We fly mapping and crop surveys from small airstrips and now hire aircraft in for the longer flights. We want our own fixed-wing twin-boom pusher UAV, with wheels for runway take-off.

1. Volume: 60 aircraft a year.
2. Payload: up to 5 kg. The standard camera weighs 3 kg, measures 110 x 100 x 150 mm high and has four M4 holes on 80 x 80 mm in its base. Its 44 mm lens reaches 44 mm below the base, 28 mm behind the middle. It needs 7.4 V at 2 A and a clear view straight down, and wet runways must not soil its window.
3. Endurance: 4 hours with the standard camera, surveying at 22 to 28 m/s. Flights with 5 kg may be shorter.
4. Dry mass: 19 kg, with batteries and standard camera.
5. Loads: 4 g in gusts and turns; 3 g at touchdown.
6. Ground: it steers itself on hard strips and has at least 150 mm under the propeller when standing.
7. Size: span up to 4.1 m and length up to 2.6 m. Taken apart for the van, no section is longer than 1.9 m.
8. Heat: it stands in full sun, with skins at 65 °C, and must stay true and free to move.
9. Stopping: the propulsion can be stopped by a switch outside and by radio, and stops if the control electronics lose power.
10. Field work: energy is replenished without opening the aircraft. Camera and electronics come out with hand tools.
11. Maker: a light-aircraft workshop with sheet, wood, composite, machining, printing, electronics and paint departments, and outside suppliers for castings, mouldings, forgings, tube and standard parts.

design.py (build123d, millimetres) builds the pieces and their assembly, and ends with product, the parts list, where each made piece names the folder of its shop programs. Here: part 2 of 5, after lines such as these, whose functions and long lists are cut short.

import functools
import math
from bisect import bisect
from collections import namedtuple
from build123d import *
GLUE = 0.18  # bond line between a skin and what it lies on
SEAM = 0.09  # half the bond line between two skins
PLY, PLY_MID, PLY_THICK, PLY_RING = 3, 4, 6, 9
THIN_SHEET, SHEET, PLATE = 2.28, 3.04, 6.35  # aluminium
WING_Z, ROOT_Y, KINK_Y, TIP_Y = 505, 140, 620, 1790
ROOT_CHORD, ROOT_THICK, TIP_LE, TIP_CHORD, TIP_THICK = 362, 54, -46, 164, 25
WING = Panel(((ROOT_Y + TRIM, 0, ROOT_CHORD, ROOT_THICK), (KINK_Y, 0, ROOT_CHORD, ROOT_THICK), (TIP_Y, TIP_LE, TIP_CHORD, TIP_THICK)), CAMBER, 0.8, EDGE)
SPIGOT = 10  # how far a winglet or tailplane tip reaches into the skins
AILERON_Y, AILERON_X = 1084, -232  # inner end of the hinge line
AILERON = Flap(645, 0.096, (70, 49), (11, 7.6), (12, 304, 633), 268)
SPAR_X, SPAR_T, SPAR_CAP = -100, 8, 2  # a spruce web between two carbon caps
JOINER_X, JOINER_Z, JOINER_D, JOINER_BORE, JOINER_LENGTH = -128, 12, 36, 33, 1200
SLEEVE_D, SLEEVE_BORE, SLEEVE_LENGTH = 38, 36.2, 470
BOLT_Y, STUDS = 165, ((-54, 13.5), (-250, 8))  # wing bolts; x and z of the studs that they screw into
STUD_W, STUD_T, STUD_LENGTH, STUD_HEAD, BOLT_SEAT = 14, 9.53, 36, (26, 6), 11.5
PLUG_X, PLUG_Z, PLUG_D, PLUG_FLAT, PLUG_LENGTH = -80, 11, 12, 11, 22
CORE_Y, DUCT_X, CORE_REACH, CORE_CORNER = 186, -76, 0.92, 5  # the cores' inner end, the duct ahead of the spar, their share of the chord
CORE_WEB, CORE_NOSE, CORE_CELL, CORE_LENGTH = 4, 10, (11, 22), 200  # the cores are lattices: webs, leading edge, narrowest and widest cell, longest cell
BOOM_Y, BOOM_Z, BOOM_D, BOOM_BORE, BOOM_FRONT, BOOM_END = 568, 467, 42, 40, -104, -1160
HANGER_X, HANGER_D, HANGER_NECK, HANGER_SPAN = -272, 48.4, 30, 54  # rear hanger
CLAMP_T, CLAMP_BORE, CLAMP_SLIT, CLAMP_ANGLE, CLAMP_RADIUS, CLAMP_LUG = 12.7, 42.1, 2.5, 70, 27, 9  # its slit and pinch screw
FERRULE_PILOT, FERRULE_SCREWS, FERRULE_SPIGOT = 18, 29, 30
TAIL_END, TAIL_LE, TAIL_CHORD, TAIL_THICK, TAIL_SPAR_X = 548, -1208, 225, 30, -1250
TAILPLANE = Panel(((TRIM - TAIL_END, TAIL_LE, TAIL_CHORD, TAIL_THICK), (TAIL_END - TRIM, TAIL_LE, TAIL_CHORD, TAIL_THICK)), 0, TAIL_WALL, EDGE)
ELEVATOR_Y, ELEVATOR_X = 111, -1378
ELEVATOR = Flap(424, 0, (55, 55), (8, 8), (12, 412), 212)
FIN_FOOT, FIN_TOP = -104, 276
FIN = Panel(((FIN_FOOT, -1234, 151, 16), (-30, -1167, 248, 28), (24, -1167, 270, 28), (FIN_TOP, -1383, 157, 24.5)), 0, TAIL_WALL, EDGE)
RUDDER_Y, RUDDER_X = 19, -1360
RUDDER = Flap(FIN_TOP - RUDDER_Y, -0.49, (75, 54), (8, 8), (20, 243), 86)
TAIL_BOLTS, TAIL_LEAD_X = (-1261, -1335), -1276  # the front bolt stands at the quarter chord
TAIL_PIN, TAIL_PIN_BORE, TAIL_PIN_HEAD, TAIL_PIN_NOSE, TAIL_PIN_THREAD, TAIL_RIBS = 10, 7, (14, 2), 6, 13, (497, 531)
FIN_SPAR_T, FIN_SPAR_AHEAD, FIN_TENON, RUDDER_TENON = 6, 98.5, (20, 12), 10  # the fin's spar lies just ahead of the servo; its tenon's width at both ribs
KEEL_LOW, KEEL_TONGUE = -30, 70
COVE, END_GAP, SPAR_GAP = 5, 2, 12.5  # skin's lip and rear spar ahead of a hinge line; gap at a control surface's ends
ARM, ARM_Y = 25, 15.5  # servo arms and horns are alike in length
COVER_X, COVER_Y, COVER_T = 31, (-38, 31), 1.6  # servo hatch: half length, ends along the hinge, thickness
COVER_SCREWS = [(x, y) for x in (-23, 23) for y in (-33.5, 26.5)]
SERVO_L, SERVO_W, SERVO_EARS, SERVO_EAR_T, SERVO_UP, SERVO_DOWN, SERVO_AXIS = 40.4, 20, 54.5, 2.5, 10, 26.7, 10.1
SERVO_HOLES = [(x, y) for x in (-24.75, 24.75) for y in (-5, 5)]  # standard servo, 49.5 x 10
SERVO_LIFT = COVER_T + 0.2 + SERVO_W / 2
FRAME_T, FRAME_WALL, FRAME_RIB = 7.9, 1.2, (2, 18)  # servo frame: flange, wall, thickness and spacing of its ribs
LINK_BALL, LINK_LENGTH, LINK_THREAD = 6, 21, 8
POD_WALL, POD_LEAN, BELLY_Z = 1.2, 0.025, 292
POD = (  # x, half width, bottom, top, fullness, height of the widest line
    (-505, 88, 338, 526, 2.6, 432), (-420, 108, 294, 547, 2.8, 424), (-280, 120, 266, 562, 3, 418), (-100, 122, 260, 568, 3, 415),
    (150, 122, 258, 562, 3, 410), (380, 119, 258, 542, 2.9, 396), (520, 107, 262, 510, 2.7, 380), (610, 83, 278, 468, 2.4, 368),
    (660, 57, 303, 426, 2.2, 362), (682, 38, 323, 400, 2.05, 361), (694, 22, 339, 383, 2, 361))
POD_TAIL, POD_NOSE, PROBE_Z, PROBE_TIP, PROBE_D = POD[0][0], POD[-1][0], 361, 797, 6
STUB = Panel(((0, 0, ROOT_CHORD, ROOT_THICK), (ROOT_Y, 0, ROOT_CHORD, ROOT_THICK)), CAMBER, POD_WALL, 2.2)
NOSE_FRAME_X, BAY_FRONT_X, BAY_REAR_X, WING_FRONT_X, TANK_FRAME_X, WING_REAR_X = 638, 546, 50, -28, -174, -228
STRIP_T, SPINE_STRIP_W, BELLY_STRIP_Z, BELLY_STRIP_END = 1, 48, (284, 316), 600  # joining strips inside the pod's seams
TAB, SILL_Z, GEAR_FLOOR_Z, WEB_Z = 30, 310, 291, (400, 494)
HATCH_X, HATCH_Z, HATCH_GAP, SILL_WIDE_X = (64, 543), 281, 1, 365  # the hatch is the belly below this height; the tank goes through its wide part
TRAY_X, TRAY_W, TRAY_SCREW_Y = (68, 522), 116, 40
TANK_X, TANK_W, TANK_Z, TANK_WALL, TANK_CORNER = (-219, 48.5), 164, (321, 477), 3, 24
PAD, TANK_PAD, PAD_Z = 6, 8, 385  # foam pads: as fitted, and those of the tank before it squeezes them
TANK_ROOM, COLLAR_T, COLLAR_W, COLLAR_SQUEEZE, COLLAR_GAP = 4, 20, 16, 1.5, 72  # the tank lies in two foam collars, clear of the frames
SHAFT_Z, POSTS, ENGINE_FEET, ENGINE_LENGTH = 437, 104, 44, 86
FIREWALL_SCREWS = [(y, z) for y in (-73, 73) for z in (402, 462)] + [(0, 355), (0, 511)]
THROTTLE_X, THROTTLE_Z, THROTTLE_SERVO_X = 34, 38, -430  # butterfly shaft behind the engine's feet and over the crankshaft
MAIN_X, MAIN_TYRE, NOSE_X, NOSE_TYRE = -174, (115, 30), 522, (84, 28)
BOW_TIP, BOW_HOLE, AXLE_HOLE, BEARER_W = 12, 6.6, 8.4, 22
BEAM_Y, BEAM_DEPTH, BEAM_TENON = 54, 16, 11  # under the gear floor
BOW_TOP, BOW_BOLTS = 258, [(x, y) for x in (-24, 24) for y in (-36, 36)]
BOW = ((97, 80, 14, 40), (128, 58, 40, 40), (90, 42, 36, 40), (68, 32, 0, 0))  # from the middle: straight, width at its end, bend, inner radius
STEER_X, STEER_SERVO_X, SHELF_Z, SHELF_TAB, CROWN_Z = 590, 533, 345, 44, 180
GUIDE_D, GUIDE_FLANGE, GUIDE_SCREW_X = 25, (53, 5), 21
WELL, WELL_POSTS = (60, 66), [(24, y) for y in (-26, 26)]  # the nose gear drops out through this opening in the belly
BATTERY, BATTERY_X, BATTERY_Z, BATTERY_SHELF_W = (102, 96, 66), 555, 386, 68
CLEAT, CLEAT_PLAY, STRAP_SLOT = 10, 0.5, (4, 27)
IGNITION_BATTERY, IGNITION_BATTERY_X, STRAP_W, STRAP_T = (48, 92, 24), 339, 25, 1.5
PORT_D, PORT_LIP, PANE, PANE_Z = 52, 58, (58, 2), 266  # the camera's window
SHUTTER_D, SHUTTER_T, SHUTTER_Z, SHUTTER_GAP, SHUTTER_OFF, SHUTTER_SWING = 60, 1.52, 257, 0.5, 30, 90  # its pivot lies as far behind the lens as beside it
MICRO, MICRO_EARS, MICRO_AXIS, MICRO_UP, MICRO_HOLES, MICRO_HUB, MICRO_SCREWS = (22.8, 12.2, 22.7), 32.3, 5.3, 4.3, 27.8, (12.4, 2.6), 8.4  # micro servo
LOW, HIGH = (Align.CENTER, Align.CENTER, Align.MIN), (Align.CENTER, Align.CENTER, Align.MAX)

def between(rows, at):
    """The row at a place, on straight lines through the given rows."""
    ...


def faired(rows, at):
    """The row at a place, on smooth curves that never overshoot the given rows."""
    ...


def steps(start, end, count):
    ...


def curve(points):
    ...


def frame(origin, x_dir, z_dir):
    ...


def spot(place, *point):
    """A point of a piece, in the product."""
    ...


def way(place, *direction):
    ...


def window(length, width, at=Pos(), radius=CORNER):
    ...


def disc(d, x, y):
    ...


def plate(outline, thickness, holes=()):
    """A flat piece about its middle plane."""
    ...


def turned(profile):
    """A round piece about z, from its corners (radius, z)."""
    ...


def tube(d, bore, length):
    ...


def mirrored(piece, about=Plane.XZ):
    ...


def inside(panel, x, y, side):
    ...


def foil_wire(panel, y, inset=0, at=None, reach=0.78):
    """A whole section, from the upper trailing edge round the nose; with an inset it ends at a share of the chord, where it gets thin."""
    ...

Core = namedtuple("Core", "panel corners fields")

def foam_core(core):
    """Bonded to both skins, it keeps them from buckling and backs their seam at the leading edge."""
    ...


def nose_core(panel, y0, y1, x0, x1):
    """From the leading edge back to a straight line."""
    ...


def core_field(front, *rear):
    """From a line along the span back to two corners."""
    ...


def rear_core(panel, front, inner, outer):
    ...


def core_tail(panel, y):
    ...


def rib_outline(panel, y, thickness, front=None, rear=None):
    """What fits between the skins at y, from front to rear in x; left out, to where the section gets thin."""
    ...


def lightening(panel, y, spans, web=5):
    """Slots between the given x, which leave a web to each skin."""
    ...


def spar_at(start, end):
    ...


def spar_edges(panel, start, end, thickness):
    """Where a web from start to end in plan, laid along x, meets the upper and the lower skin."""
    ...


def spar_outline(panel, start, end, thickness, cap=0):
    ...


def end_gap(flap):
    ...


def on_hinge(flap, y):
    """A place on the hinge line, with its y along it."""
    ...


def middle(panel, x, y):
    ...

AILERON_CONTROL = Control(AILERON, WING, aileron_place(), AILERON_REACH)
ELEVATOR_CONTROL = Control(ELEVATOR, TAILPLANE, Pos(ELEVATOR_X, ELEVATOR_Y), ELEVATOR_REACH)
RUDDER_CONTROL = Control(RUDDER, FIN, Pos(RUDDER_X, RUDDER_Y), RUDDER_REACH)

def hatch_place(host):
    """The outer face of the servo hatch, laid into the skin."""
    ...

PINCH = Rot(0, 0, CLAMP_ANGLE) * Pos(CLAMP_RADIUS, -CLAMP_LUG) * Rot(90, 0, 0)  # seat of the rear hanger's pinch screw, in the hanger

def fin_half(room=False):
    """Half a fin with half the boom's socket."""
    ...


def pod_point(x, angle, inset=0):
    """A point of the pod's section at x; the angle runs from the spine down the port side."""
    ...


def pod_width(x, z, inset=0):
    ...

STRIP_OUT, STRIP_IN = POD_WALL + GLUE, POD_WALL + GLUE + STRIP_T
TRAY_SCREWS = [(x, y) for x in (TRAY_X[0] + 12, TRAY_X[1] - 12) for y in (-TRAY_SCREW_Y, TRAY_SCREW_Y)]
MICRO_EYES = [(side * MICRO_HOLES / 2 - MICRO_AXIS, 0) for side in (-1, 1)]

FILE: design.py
# ---------------------------------------------------------------- inside the wing

SPAR_FRONT, SPAR_REAR = SPAR_X + SPAR_T / 2, SPAR_X - SPAR_T / 2
BOOM_RIBS = [BOOM_Y + side * (HANGER_SPAN + PLY_THICK + GLUE) / 2 for side in (-1, 1)]
BAY_RIBS = (AILERON_Y - END_GAP - PLY / 2 - 0.1, AILERON_Y + AILERON.length + END_GAP + PLY / 2 + 0.1)
HANGER_BOLTS, TENON, SPAR_LEAD_Y = [(y, 48) for y in (-15, 15)], 12, 1308
LEAD_X, WING_DROP, RIB_TENON, HANGER_HEAD = -86, WING_Z - BOOM_Z, 16, (46, 22)
PACKER, PACKER_Y = (190, 24, 4.8), (242, 438)


def sleeve_hole():
    return disc(SLEEVE_D + GLUE, JOINER_X, JOINER_Z)


def plug_hole():
    """Its flat clocks the connector."""
    with BuildSketch() as sketch:
        Circle((PLUG_D + GLUE) / 2)
        with Locations((0, PLUG_FLAT - (PLUG_D - GLUE) / 2)):
            Rectangle(PLUG_D, PLUG_D, align=(Align.CENTER, Align.MIN), mode=Mode.SUBTRACT)
    return Pos(PLUG_X, PLUG_Z) * sketch.sketch.face()


def stud_holes(play):
    return [window(STUD_W + play, STUD_T + play, Pos(x, z), 0) for x, z in STUDS]


def make_wing_root_rib():
    return plate(rib_outline(WING, ROOT_Y + PLY_THICK / 2, PLY_THICK), PLY_THICK, [sleeve_hole(), plug_hole(), *stud_holes(0.4)])


def make_boom_rib():
    """Solid, since it carries the tail; tenoned through the spar."""
    with BuildSketch() as sketch:
        add(rib_outline(WING, BOOM_RIBS[0], PLY_THICK, SPAR_REAR - 0.1))
        with Locations((SPAR_X - 0.2, JOINER_Z)):
            Rectangle(SPAR_T, RIB_TENON)
    return plate(sketch.sketch, PLY_THICK, [sleeve_hole(), window(CLAMP_T + 0.2, TENON + 0.2, Pos(HANGER_X, middle(WING, HANGER_X, BOOM_Y)), 0)])


def make_bay_inner_rib():
    return plate(rib_outline(WING, BAY_RIBS[0], PLY, AILERON_X + SPAR_GAP + PLY), PLY)


def make_bay_outer_rib():
    return plate(rib_outline(WING, BAY_RIBS[1], PLY, SPAR_REAR - 0.1), PLY, lightening(WING, BAY_RIBS[1], ((-112, -146),)))


SPAR_ENDS = ((SPAR_X, ROOT_Y + PLY_THICK + 0.1, 0), (SPAR_X, TIP_Y - SPIGOT - 0.1, 0))


def make_wing_spar():
    start = SPAR_ENDS[0][1]
    holes = [*(disc(4.5, BOOM_Y + y - start, z - WING_DROP) for y, z in HANGER_BOLTS), disc(8, SPAR_LEAD_Y - start, middle(WING, SPAR_X, SPAR_LEAD_Y)),
             *(window(PLY_THICK + 0.2, RIB_TENON + 0.2, Pos(y - start, JOINER_Z), 0) for y in BOOM_RIBS)]
    return plate(spar_outline(WING, *SPAR_ENDS, SPAR_T, SPAR_CAP + 0.1), SPAR_T, holes)


def spar_cap(side):
    """A straight strip, as it lies bonded on an edge of the spar's web."""
    edge = spar_edges(WING, *SPAR_ENDS, SPAR_T)[side < 0]
    with BuildSketch() as sketch:
        Polygon(*([(u, v - side * SPAR_CAP) for u, v in edge] + edge[::-1])[::side], align=None)
    return plate(sketch.sketch, SPAR_T)


# The cores end at the sockets, the boom's hangers, the servo's bay and the hinge tongues' tenons
SERVO_BAY_Y, CORE_BACK, CORE_SETBACK = (1284, 1371), SPAR_REAR - GLUE, SPAR_GAP + 8.5
BOOM_BAY_Y, SLEEVE_BACK = BOOM_RIBS[0] - PLY_THICK / 2 - GLUE, JOINER_X - SLEEVE_D / 2 - 1


def before_aileron(y):
    return AILERON_X + AILERON.rake * (y - AILERON_Y) + CORE_SETBACK, y


BAY_Y, NOSE_CORE_Y = (BAY_RIBS[0] - PLY / 2 - GLUE, BAY_RIBS[1] - PLY / 2 - GLUE), steps(KINK_Y, SPAR_ENDS[1][1], 3)
# The inner nose core is notched for the boom's lead, and alike at both ends, so that it serves both wings
INNER_NOSE_END, NOTCH_X, NOTCH_W = KINK_Y - GLUE, -20, 20
NOTCH_Y = [y + side * NOTCH_W / 2 for y in (CORE_Y + INNER_NOSE_END - BOOM_Y, BOOM_Y) for side in (-1, 1)]
INNER_NOSE_Y = [CORE_Y, *NOTCH_Y, INNER_NOSE_END]
INNER_NOSE_CORE = Core(WING, ((0, INNER_NOSE_END), (DUCT_X, INNER_NOSE_END), *((x, y) for k, y in enumerate(NOTCH_Y[::-1]) for x in (DUCT_X, NOTCH_X)[::-1 if k % 2 else 1]), (DUCT_X, CORE_Y), (0, CORE_Y)),
                       tuple(nose_core(WING, *INNER_NOSE_Y[k:k + 2], DUCT_X, DUCT_X).fields[0] for k in (0, 2, 4)))
INNER_CORE = rear_core(WING, SLEEVE_BACK, core_tail(WING, CORE_Y), core_tail(WING, BOOM_BAY_Y))
NOSE_CORES = [nose_core(WING, NOSE_CORE_Y[k], NOSE_CORE_Y[k + 1] - GLUE, DUCT_X, DUCT_X) for k in range(3)]
WING_CORES = [rear_core(WING, CORE_BACK, *(edge(y) for y in ys)) for edge, ys in (
    (functools.partial(core_tail, WING), (KINK_Y, BAY_Y[0])), (before_aileron, (BAY_Y[0] + GLUE, SERVO_BAY_Y[0])), (before_aileron, (SERVO_BAY_Y[1], BAY_Y[1])))]
# The outer core has two fields, so that it drops a cell only where the rest stay narrow enough
WING_CORES[2] = WING_CORES[2]._replace(fields=tuple(core_field(CORE_BACK, *(before_aileron(y) for y in ys)) for ys in ((SERVO_BAY_Y[1], 1652), (1648, BAY_Y[1]))))


def make_inner_nose_core():
    return foam_core(INNER_NOSE_CORE)


def make_inner_wing_core():
    return foam_core(INNER_CORE)


BAY_CORE_T, BAY_CORE_X, SLEEVE_STRIP_T, SLEEVE_STRIP_Y = 6, (-112, -260), 6, (SPAR_ENDS[0][1], BOOM_BAY_Y)


def make_boom_bay_core():
    """Backs both skins between the boom ribs; it is open in front, round the sleeve."""
    return plate(rib_outline(WING, BOOM_Y, BAY_CORE_T, *BAY_CORE_X), BAY_CORE_T, [sleeve_hole()])


def make_boom_tail_core():
    """Backs both skins behind the rear hanger."""
    return plate(rib_outline(WING, BOOM_Y, BAY_CORE_T, HANGER_X - CLAMP_T / 2 - 1, core_tail(WING, BOOM_Y)[0]), BAY_CORE_T)


def sleeve_strip(side):
    """In the wing's y and z: it props a skin on the sleeve."""
    near, far = JOINER_Z + side * (SLEEVE_D + GLUE) / 2, side * min(inside(WING, JOINER_X + v * SLEEVE_STRIP_T / 2, CORE_Y, side) for v in (-1, 1))
    return plate(opening(*SLEEVE_STRIP_Y, *sorted((near, far)), 0), SLEEVE_STRIP_T)


def make_upper_sleeve_strip():
    return sleeve_strip(1)


def make_lower_sleeve_strip():
    return sleeve_strip(-1)


def make_left_nose_core_a():
    return foam_core(NOSE_CORES[0])


def make_right_nose_core_a():
    return mirrored(foam_core(NOSE_CORES[0]))


def make_left_nose_core_b():
    return foam_core(NOSE_CORES[1])


def make_right_nose_core_b():
    return mirrored(foam_core(NOSE_CORES[1]))


def make_left_nose_core_c():
    return foam_core(NOSE_CORES[2])


def make_right_nose_core_c():
    return mirrored(foam_core(NOSE_CORES[2]))


def make_left_wing_core_a():
    return foam_core(WING_CORES[0])


def make_right_wing_core_a():
    return mirrored(foam_core(WING_CORES[0]))


def make_left_wing_core_b():
    return foam_core(WING_CORES[1])


def make_right_wing_core_b():
    return mirrored(foam_core(WING_CORES[1]))


def make_left_wing_core_c():
    return foam_core(WING_CORES[2])


def make_right_wing_core_c():
    return mirrored(foam_core(WING_CORES[2]))


def hinge_place(control, y):
    return control.place * on_hinge(control.flap, y)


def tongue_place(control, y):
    """A hinge tongue lies level in its host, whichever way the control surface droops."""
    along = Vector(way(hinge_place(control, y), 0, 1, 0))
    return frame(hinge_place(control, y).position, along.cross(Vector(0, 0, 1)), along)


def rear_spar_ends(control):
    ends = []
    for y in (0.2 - end_gap(control.flap), control.flap.length + end_gap(control.flap) - 0.2):
        x, v, _ = hinge_place(control, y).position
        ends.append((x + (SPAR_GAP + PLY / 2) * math.hypot(1, control.flap.rake), v, 0))
    (x0, y0, _), (x1, y1, _) = ends
    skew = abs(control.flap.rake) * PLY / 2
    y2 = y1 - skew if control.host is not FIN else FIN_TOP - PLY - skew - 0.1
    return [(x0 + (x1 - x0) * (y - y0) / (y1 - y0), y, 0) for y in (y0 + skew - 0.2 * (control.host is FIN), y2)]


def rear_spar(control):
    ends = rear_spar_ends(control)
    slots = [spot(spar_at(*ends).inverse() * tongue_place(control, y), SPAR_GAP + PLY / 2, 0, 0) for y in control.flap.hinges]
    with BuildSketch() as sketch:
        add(spar_outline(control.host, *ends, PLY))
        if control.host is FIN:
            Rectangle(2 * PLY, RUDDER_TENON)  # into the root rib
    return plate(sketch.sketch, PLY, [window(SHEET + 0.25, 6.25, Pos(u, v), 0) for u, v, _ in slots])


def make_aileron_spar():
    return rear_spar(AILERON_CONTROL)


def teardrop(d):
    """A hole that is printed lying, with x up."""
    with BuildSketch() as sketch:
        Circle(d / 2)
        Polygon((0.35 * d, -0.35 * d), (0.52 * d, -0.18 * d), (0.52 * d, 0.18 * d), (0.35 * d, 0.35 * d), (0, 0), align=None)
    return sketch.sketch


def wing_socket(x, z):
    """Takes a stud of the pod; the wing bolt goes down through it into the stud."""
    with BuildPart() as part:
        with BuildSketch(Plane.XZ):
            add(rib_outline(WING, BOLT_Y, 40, x + STUD_W / 2 + 3, x - STUD_W / 2 - 3))
            add(window(STUD_W + 0.5, STUD_T + 0.4, Pos(x, z), 0), mode=Mode.SUBTRACT)
        extrude(amount=BOLT_Y - ROOT_Y - PLY_THICK - 0.1, both=True)
        with Locations((x, 0, z + BOLT_SEAT)):
            Cylinder(3, BOLT_SEAT, align=HIGH, mode=Mode.SUBTRACT)
        extrude(Pos(x, 0, z + BOLT_SEAT) * teardrop(10), amount=30, mode=Mode.SUBTRACT)
    return part.part


def make_front_wing_socket():
    return wing_socket(*STUDS[0])


def make_rear_wing_socket():
    return wing_socket(*STUDS[1])


def make_wing_stud():
    """A flat tongue, bonded through a mortise of the pod's root rib: the mortise keeps its M5 thread upright, and its head sets its reach."""
    half, head, back = STUD_W / 2, STUD_HEAD[0] / 2, -PLY_THICK - STUD_HEAD[1]
    side = [(head, back), (head, -PLY_THICK), (half, -PLY_THICK), (half, STUD_LENGTH - 4), (half - 2, STUD_LENGTH)]
    with BuildSketch() as sketch:
        Polygon(*side, *((-x, y) for x, y in side[::-1]), align=None)
    return plate(sketch.sketch, STUD_T, [disc(5, 0, BOLT_Y - ROOT_Y)])


def front_hanger_blank():
    with BuildSketch() as sketch:
        Circle(HANGER_D / 2)
        with Locations((0, 36)):
            Rectangle(HANGER_NECK, 40)
        with Locations((0, HANGER_BOLTS[0][1])):
            RectangleRounded(*HANGER_HEAD, 6)
    slots = [window(4.6, 7, Pos(side * FERRULE_SCREWS / 2, 0), 2.2) for side in (-1, 1)]  # the ferrule may be bonded 4 degrees off
    holes = [disc(FERRULE_PILOT, 0, 0), *slots, *(disc(4, *at) for at in HANGER_BOLTS)]
    return plate(sketch.sketch, PLATE, holes)


def make_front_hanger():
    with BuildPart() as part:
        add(front_hanger_blank())
        with Locations(Pos(0, -HANGER_D / 2) * Rot(90, 0, 0)):
            Hole(1.5, 9.5)  # M3 for the boom nose
    return part.part


def make_hanger_plate():
    """Spreads the front hanger's screws over the back of the spar."""
    return plate(window(*HANGER_HEAD, radius=6), THIN_SHEET, [disc(4.5, y, 0) for y, _ in HANGER_BOLTS])


CLAMP_PILOT, CLAMP_THREAD = 36, 13


def clamp_slit():
    return window(CLAMP_RADIUS + 6, CLAMP_SLIT, Rot(0, 0, CLAMP_ANGLE) * Pos((CLAMP_RADIUS + 6) / 2), 0)


def rear_hanger_blank():
    """A ring with a lug, on a neck and a bar whose ends are tenoned into the boom ribs."""
    mid, slit = WING_DROP + middle(WING, HANGER_X, BOOM_Y), Rot(0, 0, CLAMP_ANGLE)
    jaw = [(slit * Pos(radius, CLAMP_SLIT / 2)).position for radius in (HANGER_D / 2 - 4, mid)]
    with BuildSketch() as sketch:
        Circle(HANGER_D / 2)
        Polygon((-HANGER_NECK / 2, 0), *jaw, (-HANGER_NECK / 2, mid), align=None)
        add(window(CLAMP_RADIUS + 4.5, CLAMP_LUG + CLAMP_SLIT, slit * Pos((CLAMP_RADIUS + 4.5) / 2, (CLAMP_SLIT - CLAMP_LUG) / 2), 0.8))
        with Locations((0, mid)):
            Rectangle(HANGER_SPAN, TENON + 8)
            Rectangle(HANGER_SPAN + 2 * PLY_THICK, TENON)
    return plate(sketch.sketch, CLAMP_T, [disc(CLAMP_PILOT, 0, 0), window(38, 9.4, Pos(0, mid), 4)])


@functools.cache
def make_rear_hanger():
    """The pinch screw draws it shut on the boom."""
    r, half = CLAMP_BORE / 2, CLAMP_T / 2
    with BuildPart() as part:
        add(rear_hanger_blank())
        add(turned([(0, -half), (r + 0.6, -half), (r, 0.6 - half), (r, half - 0.6), (r + 0.6, half), (0, half)]), mode=Mode.SUBTRACT)
        extrude(clamp_slit(), amount=CLAMP_T, both=True, mode=Mode.SUBTRACT)
        with Locations(PINCH):
            Cylinder(2.25, CLAMP_LUG, align=HIGH, mode=Mode.SUBTRACT)
            Cylinder(2, CLAMP_LUG + CLAMP_THREAD, align=HIGH, mode=Mode.SUBTRACT)  # M4
    return part.part


FERRULE_COLLAR, FERRULE_WEB = SPAR_FRONT - BOOM_FRONT, 12


def make_boom_ferrule():
    """Bonded into the boom; its pilot sits in the front hanger, and two M4 screws draw it home."""
    pilot, spigot, end, bore = FERRULE_PILOT / 2 - 0.03, BOOM_BORE / 2 - 0.06, -FERRULE_COLLAR - FERRULE_SPIGOT, PLUG_D / 2 + 0.05
    with BuildPart() as part:
        add(turned([(bore, 5.5), (pilot - 0.6, 5.5), (pilot, 4.9), (pilot, 0), (BOOM_D / 2 - 1, 0), (BOOM_D / 2, -1), (BOOM_D / 2, -FERRULE_COLLAR), (spigot, -FERRULE_COLLAR),
                    (spigot, end + 0.5), (spigot - 0.5, end), (18, end), (18, -FERRULE_WEB), (bore, -FERRULE_WEB)]))
        with GridLocations(FERRULE_SCREWS, 0, 2, 1):
            Hole(2)
    return part.part


def make_boom():
    return tube(BOOM_D, BOOM_BORE, BOOM_FRONT - BOOM_END)


def make_wing_joiner():
    return tube(JOINER_D, JOINER_BORE, JOINER_LENGTH)


def make_wing_sleeve():
    return tube(SLEEVE_D, SLEEVE_BORE, SLEEVE_LENGTH)


def make_sleeve_packer():
    """Bonded between sleeve and spar, to pass the wing's bending from one to the other."""
    return plate(window(*PACKER[:2], radius=1), PACKER[2])


def make_sleeve_plug():
    return plate(disc(SLEEVE_BORE - GLUE, 0, 0), PLY_RING)


def make_pod_sleeve():
    return tube(SLEEVE_D, SLEEVE_BORE, 2 * ROOT_Y)


def cable_socket():
    r = PLUG_D / 2
    return turned([(0, -7), (4, -7), (4, 0), (r, 0), (r, 4 - PLUG_LENGTH), (3.5, -PLUG_LENGTH), (0, -PLUG_LENGTH)])


def cable_plug():
    r = PLUG_D / 2
    return turned([(0, -6), (3.4, -6), (4, -5.4), (4, 0), (r, 0), (r, PLUG_LENGTH - 8), (3.5, PLUG_LENGTH - 4), (0, PLUG_LENGTH - 4)])


def root_connector(half, side):
    """For a root rib: a flat clocks it, and a flange behind the rib sets its face flush."""
    with BuildPart() as part:
        add(half)
        with Locations((0, PLUG_D / 2 - PLUG_FLAT, 0)):
            Box(PLUG_D, PLUG_D, 2 * PLY_THICK, align=(Align.CENTER, Align.MAX, Align.CENTER), mode=Mode.SUBTRACT)
        with Locations((0, 0, side * (PLY_THICK + 0.75))):
            Cylinder(PLUG_D / 2 + 1.5, 1.5)
    return part.part


# ---------------------------------------------------------------- inside the tail

TAIL_SPAR_T, TAIL_TENON, TAIL_RIB_TENON = 5, (13, 18), 10
TAIL_SPAR_ENDS = [(TAIL_SPAR_X, side * (TAIL_END - SPIGOT - 0.1), 0) for side in (-1, 1)]
TAIL_CENTRE_RIB = ELEVATOR_Y - end_gap(ELEVATOR) - PLY / 2 - 0.1
FIN_RIBS = (FIN_FOOT + PLY / 2, KEEL_LOW - PLY / 2, RUDDER_Y - END_GAP - PLY / 2 - 0.1, FIN_TOP - PLY / 2)
KEEL_TAB_X = -1310


def make_tailplane_spar():
    """Its tenons are bonded into the tailplane's tips."""
    length = math.dist(*TAIL_SPAR_ENDS)
    with BuildSketch() as sketch:
        add(spar_outline(TAILPLANE, *TAIL_SPAR_ENDS, TAIL_SPAR_T))
        add(window(length + 2 * TAIL_TENON[0], TAIL_TENON[1], Pos(length / 2, 0), 1))
    return plate(sketch.sketch, TAIL_SPAR_T, [window(PLY_MID + 0.2, TAIL_RIB_TENON + 0.2, Pos(length / 2 + side * y, 0), 0) for y in TAIL_RIBS for side in (-1, 1)])


def make_tailplane_end_rib():
    """Two at each end hold the pins that the tailplane hangs on; they are tenoned through its spar."""
    with BuildSketch() as sketch:
        add(rib_outline(TAILPLANE, 0, PLY_MID, TAIL_SPAR_X - TAIL_SPAR_T / 2 - 0.1, ELEVATOR_X + SPAR_GAP + PLY + 0.1))
        with Locations((TAIL_SPAR_X - 0.2, 0)):
            Rectangle(TAIL_SPAR_T, TAIL_RIB_TENON)
    return plate(sketch.sketch, PLY_MID, [*(disc(TAIL_PIN + GLUE, x, 0) for x in TAIL_BOLTS), *lightening(TAILPLANE, 0, ((TAIL_LEAD_X + 5, -1322),))])


TAIL_PIN_LENGTH = BOOM_Y - TAIL_RIBS[0]


def make_tailplane_pin():
    """Bonded through both end ribs and the tip; its shoulder bears on the fin's keel and its nose stands in it, so that the M4 screw only pulls."""
    r, bore, head, nose = TAIL_PIN / 2, TAIL_PIN_BORE / 2, TAIL_PIN_HEAD[0] / 2, TAIL_PIN_NOSE / 2 - 0.05
    foot, end = -TAIL_PIN_LENGTH, PLY_MID - 0.2
    return turned([(bore, foot - TAIL_PIN_HEAD[1]), (head, foot - TAIL_PIN_HEAD[1]), (head, foot), (r, foot), (r, -0.3), (r - 0.3, 0), (nose, 0), (nose, end - 0.4), (nose - 0.4, end),
                   (2, end), (2, end - TAIL_PIN_THREAD), (bore, end - TAIL_PIN_THREAD - (bore - 2) * math.tan(math.radians(31)))])


def make_elevator_spar():
    return rear_spar(ELEVATOR_CONTROL)


def make_tailplane_centre_rib():
    return plate(rib_outline(TAILPLANE, 0, PLY, ELEVATOR_X + SPAR_GAP + PLY), PLY)


# The tailplane's rear core is notched for each servo and its lead
TAIL_BAY_X, TAIL_BAY_Y, TAIL_DUCT_X, TAIL_NOSE_END = -1338, (262, 348), -1274, TAIL_SPAR_ENDS[1][1]
TAIL_CORE_END = TAIL_RIBS[0] - 14
TAIL_CORE_X = (TAIL_SPAR_X - TAIL_SPAR_T / 2 - GLUE, ELEVATOR_X + CORE_SETBACK)
TAIL_MIDDLE = core_tail(TAILPLANE, TAIL_CENTRE_RIB - PLY / 2 - GLUE)  # between the elevators it runs on to here
TAIL_CORE_SIDE = ((TAIL_CORE_X[0], TAIL_BAY_Y[0]), (TAIL_BAY_X, TAIL_BAY_Y[0]), (TAIL_BAY_X, TAIL_BAY_Y[1]), (TAIL_DUCT_X, TAIL_BAY_Y[1]), (TAIL_DUCT_X, TAIL_CORE_END), (TAIL_CORE_X[1], TAIL_CORE_END), (TAIL_CORE_X[1], TAIL_MIDDLE[1]), TAIL_MIDDLE)
TAIL_FIELDS = ((TAIL_DUCT_X, -TAIL_CORE_END, -TAIL_BAY_Y[1]), (TAIL_CORE_X[0], -TAIL_BAY_Y[0], TAIL_BAY_Y[0]), (TAIL_DUCT_X, TAIL_BAY_Y[1], TAIL_CORE_END))
TAIL_CORE = Core(TAILPLANE, (*TAIL_CORE_SIDE, *((x, -y) for x, y in TAIL_CORE_SIDE[::-1])), tuple(core_field(x, *((TAIL_CORE_X[1], y) for y in ys)) for x, *ys in TAIL_FIELDS) + (core_field(TAIL_CORE_X[1] + CORE_WEB, (TAIL_MIDDLE[0], -TAIL_MIDDLE[1]), TAIL_MIDDLE),))
TAIL_NOSE_CORE = nose_core(TAILPLANE, GLUE - TAIL_NOSE_END / 3, TAIL_NOSE_END / 3 - GLUE, *[TAIL_SPAR_X + TAIL_SPAR_T / 2 + GLUE] * 2)


def in_fin(ahead, y=None, along=None):
    """A point so far ahead of the rudder's hinge line: at a height y, or so far along that line from the horn."""
    if y is None:
        return tuple(spot(hinge_place(RUDDER_CONTROL, RUDDER.horn), ahead, along, 0)[:2])
    return RUDDER_X + RUDDER.rake * (y - RUDDER_Y) + ahead * math.hypot(1, RUDDER.rake), y


def fin_field(front, rear, *ys):
    """Between two lines ahead of the rudder's hinge line; with no front, from the leading edge."""
    return tuple((y, in_fin(front, y)[0] if front else between(FIN.stations, y)[0] + CORE_WEB - CORE_NOSE - 2, in_fin(rear, y)[0]) for y in ys)


# The fin's cores leave room for the spar, the servo's frame and its lead
FIN_BAY, FIN_DUCT, FIN_CORE_Y, FIN_SPAR_FRONT = (-21, 59), 85, (FIN.stations[2][0], FIN_TOP - PLY - GLUE), FIN_SPAR_AHEAD + FIN_SPAR_T / 2 + GLUE
FIN_SPAR_ENDS = [(*at, 0) for at in (in_fin(FIN_SPAR_AHEAD, FIN_RIBS[2] + PLY / 2 + 1.4), in_fin(FIN_SPAR_AHEAD, along=FIN_BAY[1] - CORE_CORNER))]
FIN_CORE = Core(FIN, (in_fin(FIN_SPAR_FRONT, FIN_CORE_Y[0]), *((between(FIN.stations, y)[0], y) for y in FIN_CORE_Y), in_fin(CORE_SETBACK, FIN_CORE_Y[1]),
                      *(in_fin(ahead, along=FIN_BAY[1]) for ahead in (CORE_SETBACK, FIN_SPAR_FRONT))),
                (*(fin_field(None, FIN_SPAR_FRONT, *ys) for ys in ((FIN_CORE_Y[0], 72), (68, 120), (116, 165))), fin_field(None, CORE_SETBACK, 204, FIN_CORE_Y[1])))
FIN_ROOT_CORE = Core(FIN, (*(in_fin(ahead, FIN_CORE_Y[0]) for ahead in (CORE_SETBACK, FIN_DUCT)), *(in_fin(ahead, along=FIN_BAY[0]) for ahead in (FIN_DUCT, CORE_SETBACK))),
                     (fin_field(FIN_DUCT, CORE_SETBACK, FIN_CORE_Y[0], 98),))
FIN_FOOT_Y = (FIN_RIBS[0] + PLY / 2 + GLUE, FIN_RIBS[1] - 6)  # up to the end of the spar's tenon
FIN_FOOT_CORE = Core(FIN, (*(core_tail(FIN, y) for y in FIN_FOOT_Y), *((between(FIN.stations, y)[0], y) for y in FIN_FOOT_Y[::-1])), ())


def make_tailplane_core():
    return foam_core(TAIL_CORE)


def make_tailplane_nose_core():
    return foam_core(TAIL_NOSE_CORE)


def make_fin_core():
    return foam_core(FIN_CORE)


def make_fin_root_core():
    return foam_core(FIN_ROOT_CORE)


def make_fin_foot_core():
    return foam_core(FIN_FOOT_CORE)


def make_fin_spar():
    """Its tenon goes through the root rib, astride the keel and through the lower rib; these two ribs take the fin's bending as a couple."""
    down = lambda y: (y - FIN_SPAR_ENDS[0][1]) * math.hypot(1, RUDDER.rake)
    wide, narrow, end = FIN_TENON[0] / 2, FIN_TENON[1] / 2, down(FIN_RIBS[1] - 4)
    side = [(0, wide), (down(0), wide), (down(KEEL_LOW), narrow), (end, narrow)]
    with BuildSketch() as sketch:
        add(spar_outline(FIN, *FIN_SPAR_ENDS, FIN_SPAR_T))
        Polygon(*side, *((u, -v) for u, v in side[::-1]), align=None)
        add(opening(end - 1, down(FIN_RIBS[2]), -PLY_MID / 2 - 0.1, PLY_MID / 2 + 0.1, 0), mode=Mode.SUBTRACT)
    return plate(sketch.sketch, FIN_SPAR_T)


def spar_mortise(ahead, thickness, width, y):
    """Where a spar of the fin slants through the rib at y."""
    return window(thickness * math.hypot(1, RUDDER.rake) - PLY * RUDDER.rake + 0.2, width + 0.2, Pos(in_fin(ahead, y)[0], 0), 0)

@functools.cache
def make_left_tailplane_tip():
    """Closes the tailplane against the fin; the pins pass through it."""
    reach = BOOM_Y - TAIL_END
    with BuildPart() as part:
        extrude(Face(foil_wire(TAILPLANE, 0)), amount=reach - 1, dir=(0, 1, 0))
        add(frame((0, reach - 0.4, 0), (1, 0, 0), (0, -1, 0)) * fin_half(), mode=Mode.SUBTRACT)
        with BuildSketch(Plane.XZ):
            add(rib_outline(TAILPLANE, 0, SPIGOT))
        extrude(amount=SPIGOT)
        with BuildSketch(Plane.XZ):
            add(lightening(TAILPLANE, 0, ((-1220, -1241), (TAIL_LEAD_X + 6, -1326), (-1344, -1384)), 3))
            add(window(TAIL_SPAR_T + 0.3, TAIL_TENON[1] + 0.3, Pos(TAIL_SPAR_X, 0), 0))  # mortise for the spar
            add([disc(TAIL_PIN + 0.3, x, 0) for x in TAIL_BOLTS])
        extrude(amount=reach, both=True, mode=Mode.SUBTRACT)
    return part.part


def make_right_tailplane_tip():
    return mirrored(make_left_tailplane_tip())


def make_fin_keel():
    """Its tongue is bonded into the boom, its tabs into two ribs of the fin; the tailplane is bolted to it."""
    tongue, tip, top, low, end = BOOM_BORE / 2 - 0.2, BOOM_END + KEEL_TONGUE, FIN_RIBS[2] - PLY / 2 - 0.1, KEEL_LOW + 0.1, TAIL_BOLTS[1] - 17
    with BuildSketch() as sketch:
        Polygon((tip, tongue - 1), (tip - 3, tongue), (-1174, tongue), (-1196, top), (end, top), (end, low), (-1196, low), (-1174, -tongue), (tip - 3, -tongue), (tip, 1 - tongue), align=None)
        with Locations((KEEL_TAB_X, (top + low) / 2)):
            Rectangle(TAB, top - low + 2 * PLY)
    holes = [*(disc(TAIL_PIN_NOSE, x, 0) for x in TAIL_BOLTS), window(46, 20, Pos(sum(TAIL_BOLTS) / 2, -7), 9), window(46, 18, Pos(tip - 32, 0), 8)]
    return plate(sketch.sketch, PLY_MID, holes)


def keel_slot():
    return window(TAB + 0.2, PLY_MID + 0.2, Pos(KEEL_TAB_X, 0), 0)


def make_fin_foot_rib():
    return plate(rib_outline(FIN, FIN_RIBS[0], PLY), PLY)


def make_fin_lower_rib():
    return plate(rib_outline(FIN, FIN_RIBS[1], PLY), PLY, [keel_slot(), spar_mortise(FIN_SPAR_AHEAD, FIN_SPAR_T, FIN_TENON[1], FIN_RIBS[1]), *lightening(FIN, FIN_RIBS[1], ((-1242, -1284),), 4)])


def make_fin_root_rib():
    mortises = [spar_mortise(FIN_SPAR_AHEAD, FIN_SPAR_T, FIN_TENON[0], FIN_RIBS[2]), spar_mortise(SPAR_GAP + PLY / 2, PLY, RUDDER_TENON, FIN_RIBS[2])]
    return plate(rib_outline(FIN, FIN_RIBS[2], PLY, -1200), PLY, [keel_slot(), *mortises, *lightening(FIN, FIN_RIBS[2], ((-1260, -1285),), 3)])


def make_fin_top_rib():
    return plate(rib_outline(FIN, FIN_RIBS[3], PLY, rear=RUDDER_X + RUDDER.rake * (FIN_RIBS[3] - RUDDER_Y) + 11), PLY)


def make_rudder_spar():
    return rear_spar(RUDDER_CONTROL)


# ---------------------------------------------------------------- servos and linkages


@functools.cache
def make_servo_hatch():
    """The servo lies on it and is screwed to its posts; the arm swings through the slot."""
    with BuildPart() as part:
        with BuildSketch():
            add(window(2 * COVER_X, COVER_Y[1] - COVER_Y[0], Pos(0, sum(COVER_Y) / 2), 4))
            add(window(48, SHEET + 1.6, Pos(0, ARM_Y), 2), mode=Mode.SUBTRACT)
            with Locations(*COVER_SCREWS):
                Circle(1.25, mode=Mode.SUBTRACT)
        extrude(amount=COVER_T)
        with Locations(*((side * 24.5, -4.5, COVER_T) for side in (-1, 1))):
            Box(8, 9, SERVO_W - 0.5, align=LOW)
        with Locations(*(Pos(x, 0, SERVO_LIFT + z) * Rot(-90, 0, 0) for x, z in SERVO_HOLES)):
            Hole(1.15, 9)
    return part.part


@functools.cache
def servo_frame(host):
    """A box between both skins, to which the servo hatch is screwed; two ribs back the skin that faces the hatch."""
    y = hatch_place(host).position.Y
    room = Solid.make_loft([foil_wire(host, y + v, host.wall + GLUE) for v in (-70, 70)], ruled=True)
    size, centre = (2 * COVER_X, COVER_Y[1] - COVER_Y[0]), Pos(0, sum(COVER_Y) / 2)
    well, over = (size[0] - 4, size[1] - 15), SERVO_LIFT + SERVO_W / 2 + 0.5
    with BuildPart() as part:
        with BuildSketch(Plane.XY.offset(-2)):
            add(window(size[0] + 14, size[1] + 9, centre, 7))
            add(window(*well, centre, 1), mode=Mode.SUBTRACT)
            with Locations(*COVER_SCREWS):
                Circle(0.85, mode=Mode.SUBTRACT)
        extrude(amount=FRAME_T + 2)
        with BuildSketch(Plane.XY.offset(FRAME_T)):
            add(window(well[0] + 2 * FRAME_WALL, well[1] + 2 * FRAME_WALL, centre, 1 + FRAME_WALL))
            add(window(*well, centre, 1), mode=Mode.SUBTRACT)
        extrude(amount=40)
        with Locations(*(centre * Pos(side * FRAME_RIB[1] / 2, 0, over) for side in (-1, 1))):
            Box(FRAME_RIB[0], well[1] + FRAME_WALL, 20, align=LOW)
        with Locations((well[0] / 2, 6 - SERVO_DOWN, FRAME_T)):
            Box(6, 12, 11, align=LOW, mode=Mode.SUBTRACT)  # for the servo's lead and its plug
        add(hatch_place(host).inverse() * room, mode=Mode.INTERSECT)
        extrude(Pos(0, 0, COVER_T) * window(size[0] + 0.8, size[1] + 0.8, centre, 4.4), amount=-5, mode=Mode.SUBTRACT)
    return part.part


def make_left_aileron_servo_frame():
    return servo_frame(WING)


def make_right_aileron_servo_frame():
    return mirrored(servo_frame(WING), Plane.YZ)


def make_left_elevator_servo_frame():
    return servo_frame(TAILPLANE)


def make_right_elevator_servo_frame():
    return mirrored(servo_frame(TAILPLANE), Plane.YZ)


def make_left_rudder_servo_frame():
    return servo_frame(FIN)


def make_right_rudder_servo_frame():
    return mirrored(servo_frame(FIN), Plane.YZ)


@functools.cache
def make_servo_case():
    with BuildPart() as part:
        with BuildSketch(Plane.XY.offset(-SERVO_DOWN)):
            add(window(SERVO_L, SERVO_W, Pos(-SERVO_AXIS, 0), 1))
        extrude(amount=SERVO_DOWN + SERVO_UP)
        with BuildSketch():
            add(window(SERVO_EARS, SERVO_W, Pos(-SERVO_AXIS, 0), 1.6))
            with Locations(*((x - SERVO_AXIS, y) for x, y in SERVO_HOLES)):
                Circle(1.6, mode=Mode.SUBTRACT)  # brass eyelets
        extrude(amount=SERVO_EAR_T)
        with Locations((0, 0, SERVO_UP)):
            Cylinder(6.5, 1.6, align=LOW)
        with Locations((0, 0, SERVO_UP + 1.6)):
            Hole(3, 6)
    return part.part


SHUTTER_DROP = PANE_Z + PANE[1] - SHUTTER_Z


def make_shutter_servo_case():
    """Its ears are seated on z = 0."""
    with BuildPart() as part:
        with BuildSketch(Plane.XY.offset(MICRO_UP)):
            add(window(*MICRO[:2], Pos(-MICRO_AXIS, 0), 0.6))
        extrude(amount=-MICRO[2])
        with BuildSketch():
            add(window(MICRO_EARS, MICRO[1], Pos(-MICRO_AXIS, 0), 1))
            with Locations(*MICRO_EYES):
                Circle(1.15, mode=Mode.SUBTRACT)
        extrude(amount=-SERVO_EAR_T)
        with Locations((0, 0, SHUTTER_DROP - MICRO_HUB[1] - 0.3)):
            Cylinder(5.8, 4, align=HIGH)
            Hole(2.45, 4)
    return part.part


def make_shutter_servo_output():
    under = SHUTTER_DROP - MICRO_HUB[1]
    with BuildPart() as part:  # 21-tooth spline with its aluminium hub
        add(turned([(0, under - 4.2), (2.4, under - 4.2), (2.4, under), (MICRO_HUB[0] / 2, under), (MICRO_HUB[0] / 2, SHUTTER_DROP), (0, SHUTTER_DROP)]))
        with Locations(*((side * MICRO_SCREWS / 2, 0, SHUTTER_DROP) for side in (-1, 1))):
            Hole(1, MICRO_HUB[1])  # M2
    return part.part


def lever(z):
    """A servo arm or a lever as long, along x, with its eye tapped M3."""
    with BuildSketch() as sketch:
        Circle(5)
        with Locations((ARM, 0)):
            Circle(4)
        Polygon((0, -5), (ARM, -4), (ARM, 4), (0, 5), align=None)
    return Pos(0, 0, z) * plate(sketch.sketch, SHEET, [disc(3, ARM, 0)])


@functools.cache
def make_servo_output():
    with BuildPart() as part:  # 25-tooth spline with its aluminium arm and screw
        add(turned([(0, SERVO_UP - 4.3), (2.95, SERVO_UP - 4.3), (2.95, SERVO_UP + 1.7), (4.5, SERVO_UP + 1.7), (4.5, ARM_Y), (2.7, ARM_Y), (2.7, ARM_Y + 3), (0, ARM_Y + 3)]))
        add(lever(ARM_Y))
    return part.part


@functools.cache
def make_link_socket():
    with BuildPart() as part:
        Cylinder(5.5, 4.5, rotation=(90, 0, 0))
        with Locations((0, 0, -LINK_LENGTH)):
            Cylinder(2.75, LINK_LENGTH - 4.5, align=LOW)
            Cylinder(1.5, LINK_THREAD + 2, align=LOW, mode=Mode.SUBTRACT)
        Sphere(4.03, mode=Mode.SUBTRACT)
    return part.part


@functools.cache
def make_link_ball():
    with BuildPart() as part:
        Sphere(4, rotation=(90, 0, 0))
        Box(9, LINK_BALL, 9, mode=Mode.INTERSECT)
        Cylinder(1.5, 9, rotation=(90, 0, 0), mode=Mode.SUBTRACT)
    return part.part


@functools.cache
def rod(length):
    with BuildPart() as part:
        Cylinder(1.5, length, align=HIGH)
    return part.part


# ---------------------------------------------------------------- inside the pod; a frame's x and y are the product's y and z

ROOT_RIB_Y, TRAY_Z = ROOT_Y - PLY_THICK / 2, SILL_Z - PLY_THICK
TAIL_RING_X = POD_TAIL + PLY_RING / 2
POST_HOLES = [(y * POSTS / 2, SHAFT_Z + z * POSTS / 2) for y in (-1, 1) for z in (-1, 1)]
TANK_MID, WEB_TAB_Z = sum(TANK_Z) / 2, 440
IGNITION_X, IGNITION = -325, (64, 46, 22)
SILL_TAB, FLOOR_TAB, FLOOR_TAB_Y, STEER_Z = 80, 20, 56, SILL_Z - ARM_Y
SIDE_WEB_Y, SIDE_TABS, SIDE_TAB = 65, (384, 480), 16
BAR, BAR_SCREW_Y, BAR_X = (220, 30), 101, BAY_REAR_X + PLY_RING / 2
SHELF_TOP, FLOOR_X = SHELF_Z + PLY_THICK, (WING_REAR_X + PLY_THICK / 2 + 0.1, WING_FRONT_X - PLY_THICK / 2 - 0.1)
BRACKET, BRACKET_Y = (25.4, 12.7, 50), PLY_THICK / 2 + 12.7 / 2
WEB_SCREWS, BRACKET_SCREWS = [(POD_TAIL + 16, SHAFT_Z + z) for z in (-9, 9)], [(BRACKET_Y, SHAFT_Z + z) for z in (-18, 18)]


def frame_outline(x, thickness, inset=POD_WALL + GLUE, low=0):
    centre = Vector(x, 0, faired(POD, x)[4])
    points = [min((pod_point(x + v * thickness / 2, a, inset) for v in (-1, 1)), key=lambda p: (p - centre).length) for a in steps(low, math.pi, 24)]
    port = [Vector(p.Y + SEAM if 0 < k < 24 or low and not k else 0, p.Z) for k, p in enumerate(points)]
    sides = [curve(port), curve([Vector(-p.X, p.Y) for p in port[::-1]])]
    return Face(Wire(sides + ([Edge.make_line((-port[0].X, port[0].Y), port[0])] if low else [])))


def opening(y0, y1, z0, z1, radius=12):
    return window(y1 - y0, z1 - z0, Pos((y0 + y1) / 2, (z0 + z1) / 2), radius)


def mortise(z, thickness, width=TAB):
    return window(width + 0.2, thickness + 0.2, Pos(0, z + thickness / 2), 0)


def side_windows(z0, z1, inner=36, outer=96):
    return [opening(inner, outer, z0, z1), opening(-outer, -inner, z0, z1)]


def strip_notches(x, thickness):
    """Where the joining strips pass a frame."""
    inner = frame_outline(x, thickness, STRIP_IN + GLUE)
    foot = min(pod_width(x + v * thickness / 2, BELLY_STRIP_Z[0], STRIP_IN) for v in (-1, 1)) - 0.5
    bands = [opening(-SPINE_STRIP_W / 2 - 0.5, SPINE_STRIP_W / 2 + 0.5, faired(POD, x)[4], 600, 0)]
    bands += [opening(*sorted((side * foot, side * 130)), 250, BELLY_STRIP_Z[1] + 0.5, 0) for side in (-1, 1)]
    return [band - inner for band in bands]


def tank_outline(margin):
    return opening(-TANK_W / 2 - margin, TANK_W / 2 + margin, TANK_Z[0] - margin, TANK_Z[1] + margin, TANK_CORNER + margin)


def top_opening(half, bottom=450):
    """For the tank's necks, the hoses and the leads."""
    return opening(-half, half, bottom, 540, 22)


def side_mortises(inward):
    return [window(PLY_MID + 0.2 + inward, SIDE_TAB + 0.2, Pos(side * (SIDE_WEB_Y - inward / 2), z), 0) for side in (-1, 1) for z in SIDE_TABS]


def wing_frame(x, holes):
    """Its ears run out into the wing stubs and are tenoned into their ribs."""
    top, bottom = (min(inside(STUB, x + v * PLY_THICK / 2, 0, side) for v in (-1, 1)) - 0.3 for side in (1, -1))
    with BuildSketch() as sketch:
        add(frame_outline(x, PLY_THICK))
        with Locations((0, WING_Z + (top - bottom) / 2)):
            Rectangle(2 * (ROOT_Y - PLY_THICK - 0.1), top + bottom)
        with Locations((0, WING_Z + middle(STUB, x, 0))):
            Rectangle(2 * ROOT_Y - 0.4, TENON)
    beams = [Pos(y, 0) * mortise(GEAR_FLOOR_Z - BEAM_TENON, BEAM_TENON, PLY_RING) for y in (-BEAM_Y, BEAM_Y)]
    return plate(sketch.sketch, PLY_THICK, [*holes, *beams, mortise(GEAR_FLOOR_Z, PLY_RING, 2 * TAB), *strip_notches(x, PLY_THICK)])


def make_nose_frame():
    holes = [disc(PROBE_D + 0.1, 0, PROBE_Z), mortise(SHELF_Z, PLY_THICK, SHELF_TAB), mortise(SILL_Z, PLY_RING, SHELF_TAB), mortise(BATTERY_Z - PLY_MID, PLY_MID), opening(-26, 26, 398, 426)]
    return plate(frame_outline(NOSE_FRAME_X, PLY_MID, POD_WALL + 0.08), PLY_MID, holes)


def make_bay_front_frame():
    """The battery's shelf lies on the post in its opening, and the strap passes under it; the steering pushrod passes under the sill."""
    post, half = BATTERY_Z - PLY_MID - 0.1, BATTERY[1] / 2 + 1.5
    holes = [mortise(SHELF_Z, PLY_THICK, SHELF_TAB), mortise(SILL_Z, PLY_RING, SILL_TAB), *(Pos(side * FLOOR_TAB_Y, 0) * mortise(SILL_Z, PLY_RING, FLOOR_TAB) for side in (-1, 1)),
             opening(-ARM - 10, -10, STEER_Z - 14, STEER_Z + 5, 3), *side_windows(356, 424, BATTERY_SHELF_W / 2 - 4, 74), *strip_notches(BAY_FRONT_X, PLY_MID),
             opening(-half, half, post, BATTERY_Z + BATTERY[2] + 5, 3), window(STRAP_W + 3, 6, Pos(0, post), 1)]
    return plate(frame_outline(BAY_FRONT_X, PLY_MID), PLY_MID, holes)


def make_bay_rear_frame():
    """The tank is drawn out through it, over the sill."""
    holes = [mortise(SILL_Z, 2 * PLY_RING, 2 * TAB), mortise(GEAR_FLOOR_Z, PLY_RING, 2 * TAB), tank_outline(2), top_opening(58), *strip_notches(BAY_REAR_X, PLY_RING),
             *(disc(6, side * BAR_SCREW_Y, PAD_Z) for side in (-1, 1))]
    return plate(frame_outline(BAY_REAR_X, PLY_RING), PLY_RING, holes)


def make_tank_bar():
    """Screwed across the bay's rear frame, it presses the tank back between two pads."""
    with BuildSketch() as sketch:
        RectangleRounded(*BAR, 6)
        RectangleRounded(64, 64, 8)
    return plate(sketch.sketch, PLY_THICK, [disc(4.5, side * BAR_SCREW_Y, 0) for side in (-1, 1)])


def make_tank_frame():
    """Stands on the gear floor between the shells, and carries the tank's rear collar."""
    floor = GEAR_FLOOR_Z + PLY_RING
    with BuildSketch() as sketch:
        add(frame_outline(TANK_FRAME_X, PLY_MID))
        add(opening(-130, 130, floor + 3, TANK_Z[1] + COLLAR_W + 2, 0), mode=Mode.INTERSECT)
        add(opening(-62, 62, floor + 0.1, floor + 6, 0))
        add(opening(-TAB / 2, TAB / 2, GEAR_FLOOR_Z, floor + 6, 0.5))
    return plate(sketch.sketch, PLY_MID, [tank_outline(TANK_ROOM), top_opening(COLLAR_GAP / 2 + TANK_ROOM), *strip_notches(TANK_FRAME_X, PLY_MID)])


def make_front_wing_frame():
    return wing_frame(WING_FRONT_X, [tank_outline(TANK_ROOM), top_opening(COLLAR_GAP / 2 + 12)])


def make_rear_wing_frame():
    holes = [window(PLY_THICK + 0.6, TAB + 0.6, Pos(0, WEB_TAB_Z), 0), top_opening(56, 478), *side_windows(322, 366, 34, 90), *side_windows(402, 462, 34, 90), *side_mortises(0.2)]
    return wing_frame(WING_REAR_X, holes)


def ring_holes():
    return [opening(-30, 30, 372, WEB_Z[1] + 3, 1), *side_windows(372, 504, 12, 58), opening(-32, -12, 470, 510, 6), *side_mortises(10), *(disc(6, *at) for at in FIREWALL_SCREWS)]


def make_tail_ring():
    """Bevelled to the shells' taper; the engine web is drawn out through it."""
    with BuildPart() as part:
        add(Solid.make_loft([Pos(0, 0, z) * frame_outline(TAIL_RING_X + z, 0).outer_wire() for z in (-PLY_RING / 2, PLY_RING / 2)], ruled=True))
        for hole in ring_holes():
            extrude(hole, amount=PLY_RING, both=True, mode=Mode.SUBTRACT)
    return part.part


def make_side_web():
    """In the product's x and z: two of them tie the tail ring, and with it the engine, to the rear wing frame."""
    rear, front, low, high = POD_TAIL + PLY_RING + 0.1, WING_REAR_X - PLY_THICK / 2 - 0.1, SIDE_TABS[0] + SIDE_TAB / 2, SIDE_TABS[1] - SIDE_TAB / 2
    with BuildSketch() as sketch:
        add(opening(rear, front, low - SIDE_TAB, high + SIDE_TAB, 0))
        for z in SIDE_TABS:
            add(opening(POD_TAIL + 0.5, WING_REAR_X + PLY_THICK / 2, z - SIDE_TAB / 2, z + SIDE_TAB / 2, 0.5))
    bays = steps(rear + 6, front - 6, 3)
    return plate(sketch.sketch, PLY_MID, [opening(a + 8, b - 8, low + 2, high - 2, 28) for a, b in zip(bays, bays[1:])])


def make_pod_root_rib():
    holes = [sleeve_hole(), plug_hole(), *stud_holes(0.2), *(window(PLY_THICK + 0.2, TENON + 0.2, Pos(x, middle(STUB, x, 0)), 0) for x in (WING_FRONT_X, WING_REAR_X))]
    return plate(rib_outline(STUB, 0, PLY_THICK, -4, 14 - ROOT_CHORD), PLY_THICK, holes)


def deck_outline(rear, front, z, tabs, wall=POD_WALL):
    """A level plate between two frames, out to the shell; tabs: (x, y, length, width)."""
    port = [Vector(x, pod_width(x, z, wall + 0.1) + SEAM) for x in steps(rear, front, 12)]
    other = [Vector(p.X, -p.Y) for p in port[::-1]]
    with BuildSketch() as sketch:
        add(Face(Wire([curve(port), Edge.make_line(port[-1], other[0]), curve(other), Edge.make_line(other[-1], port[0])])))
        for x, y, length, width in tabs:
            with Locations((x, y)):
                Rectangle(length, width)
    return sketch.sketch


def servo_seat(place):
    """About a servo's output, with a notch for its lead."""
    return [window(SERVO_L + 0.5, SERVO_W + 0.5, place * Pos(-SERVO_AXIS, 0), 0.5), window(8, 4.2, place * Pos(-SERVO_AXIS - SERVO_L / 2, 0), 1.5),
            *(place * disc(2, u - SERVO_AXIS, v) for u, v in SERVO_HOLES)]


def make_bay_sill():
    """The equipment tray and the steering servo are screwed up against it; the tank passes through the wide part of its opening."""
    tabs = [(BAY_REAR_X + 1, 0, PLY_RING + 2, 2 * TAB), (BAY_FRONT_X - 1, 0, PLY_MID + 2, SILL_TAB)]
    side = [(TRAY_X[0] + 24, TANK_W / 2 + 3), (SILL_WIDE_X, TANK_W / 2 + 3), (TRAY_X[1] - 21, TRAY_W / 2 + 3)]
    with BuildSketch() as hole:
        Polygon(*((x, -y) for x, y in side), *side[::-1], align=None)
        fillet(hole.vertices(), 4)
    holes = [hole.sketch, *(disc(6, *at) for at in TRAY_SCREWS), *servo_seat(Pos(STEER_SERVO_X, 0) * Rot(0, 0, 90))]
    return plate(deck_outline(BAR_X + 0.1, BAY_FRONT_X - PLY_MID / 2 - 0.1, SILL_Z, tabs, STRIP_IN), PLY_RING, holes)


STEER_SERVO = frame((STEER_SERVO_X, 0, SILL_Z), (0, 1, 0), (0, 0, -1))
THROTTLE_SERVO = frame((THROTTLE_SERVO_X, -PLY_THICK / 2, SHAFT_Z + THROTTLE_Z), (-1, 0, 0), (0, -1, 0))
GUIDE_SCREWS, NOSE_BAY = [(side * GUIDE_SCREW_X, 0) for side in (-1, 1)], (BAY_FRONT_X + PLY_MID / 2 + 0.1, NOSE_FRAME_X - PLY_MID / 2 - 0.1)


def make_nose_gear_floor():
    """The nose gear's sleeve is screwed up against it, from outside."""
    tabs = [*((BAY_FRONT_X + 1, side * FLOOR_TAB_Y, PLY_MID + 2, FLOOR_TAB) for side in (-1, 1)), (NOSE_FRAME_X - 1, 0, PLY_MID + 2, SHELF_TAB)]
    holes = [disc(GUIDE_D + 0.2, STEER_X, 0), *(disc(6, STEER_X + x, y) for x, y in GUIDE_SCREWS), *(disc(2, STEER_X + x, y) for x, y in WELL_POSTS)]
    return plate(deck_outline(*NOSE_BAY, SILL_Z, tabs, STRIP_IN), PLY_RING, holes)


def make_nose_gear_shelf():
    """Steadies the top of the sleeve."""
    tabs = [(x, 0, PLY_MID + 2, SHELF_TAB) for x in (BAY_FRONT_X + 1, NOSE_FRAME_X - 1)]
    return plate(deck_outline(*NOSE_BAY, SHELF_Z, tabs), PLY_THICK, [disc(GUIDE_D + 0.2, STEER_X, 0), *(disc(30, STEER_X - 4, side * 48) for side in (-1, 1))])


BATTERY_ENDS = [BATTERY_X + side * BATTERY[0] / 2 for side in (-1, 1)]


def make_battery_shelf():
    """The strap passes through a slot at each end of the battery."""
    rear, front = BATTERY_ENDS
    with BuildSketch() as sketch:
        add(opening(rear - CLEAT, NOSE_FRAME_X - PLY_MID / 2 - 0.1, -BATTERY_SHELF_W / 2, BATTERY_SHELF_W / 2, 2))
        add(opening(front, NOSE_FRAME_X + PLY_MID / 2, -TAB / 2, TAB / 2, 0.5))
    slots = [window(*STRAP_SLOT, Pos(x + side * STRAP_SLOT[0] / 2, 0), 0.5) for x, side in zip(BATTERY_ENDS, (-1, 1))]
    return plate(sketch.sketch, PLY_MID, [*slots, opening(STEER_X - 34, front - 14, -18, 18, 3)])


def make_battery_cleat():
    """Bonded across the shelf, it stops the battery, whose end lies on x = 0; it is notched for the strap."""
    return plate(opening(CLEAT_PLAY, CLEAT, -BATTERY_SHELF_W / 2, BATTERY_SHELF_W / 2, 2), PLY_MID, [window(2 * STRAP_SLOT[0], STRAP_SLOT[1], radius=0.5)])


def make_gear_floor():
    with BuildSketch() as sketch:
        add(opening(*FLOOR_X, -62, 62, 1))
        add(opening(WING_REAR_X - PLY_THICK / 2, BAR_X, -TAB, TAB, 0.5))
    holes = [*(disc(9, MAIN_X + x, y) for x, y in BOW_BOLTS), window(PLY_MID + 2.6, TAB + 0.2, Pos(TANK_FRAME_X + 1.2, 0), 0), opening(-136, -46, -30, 30), opening(-16, 36, -18, 18)]
    return plate(sketch.sketch, PLY_RING, holes)


def make_gear_beam():
    """In the product's x and z: it stiffens the gear floor, and is tenoned into both wing frames."""
    with BuildSketch() as sketch:
        add(opening(*FLOOR_X, GEAR_FLOOR_Z - BEAM_DEPTH, GEAR_FLOOR_Z, 0.5))
        add(opening(WING_REAR_X - PLY_THICK / 2, WING_FRONT_X + PLY_THICK / 2, GEAR_FLOOR_Z - BEAM_TENON, GEAR_FLOOR_Z, 0.5))
    return plate(sketch.sketch, PLY_RING)


def make_gear_bearer():
    with BuildPart() as part:
        Box(BOW[0][1], BEARER_W, GEAR_FLOOR_Z - BOW_TOP, align=LOW)
        with Locations(*{(x, 0) for x, _ in BOW_BOLTS}):
            Hole(BOW_HOLE / 2, 40)
    return part.part
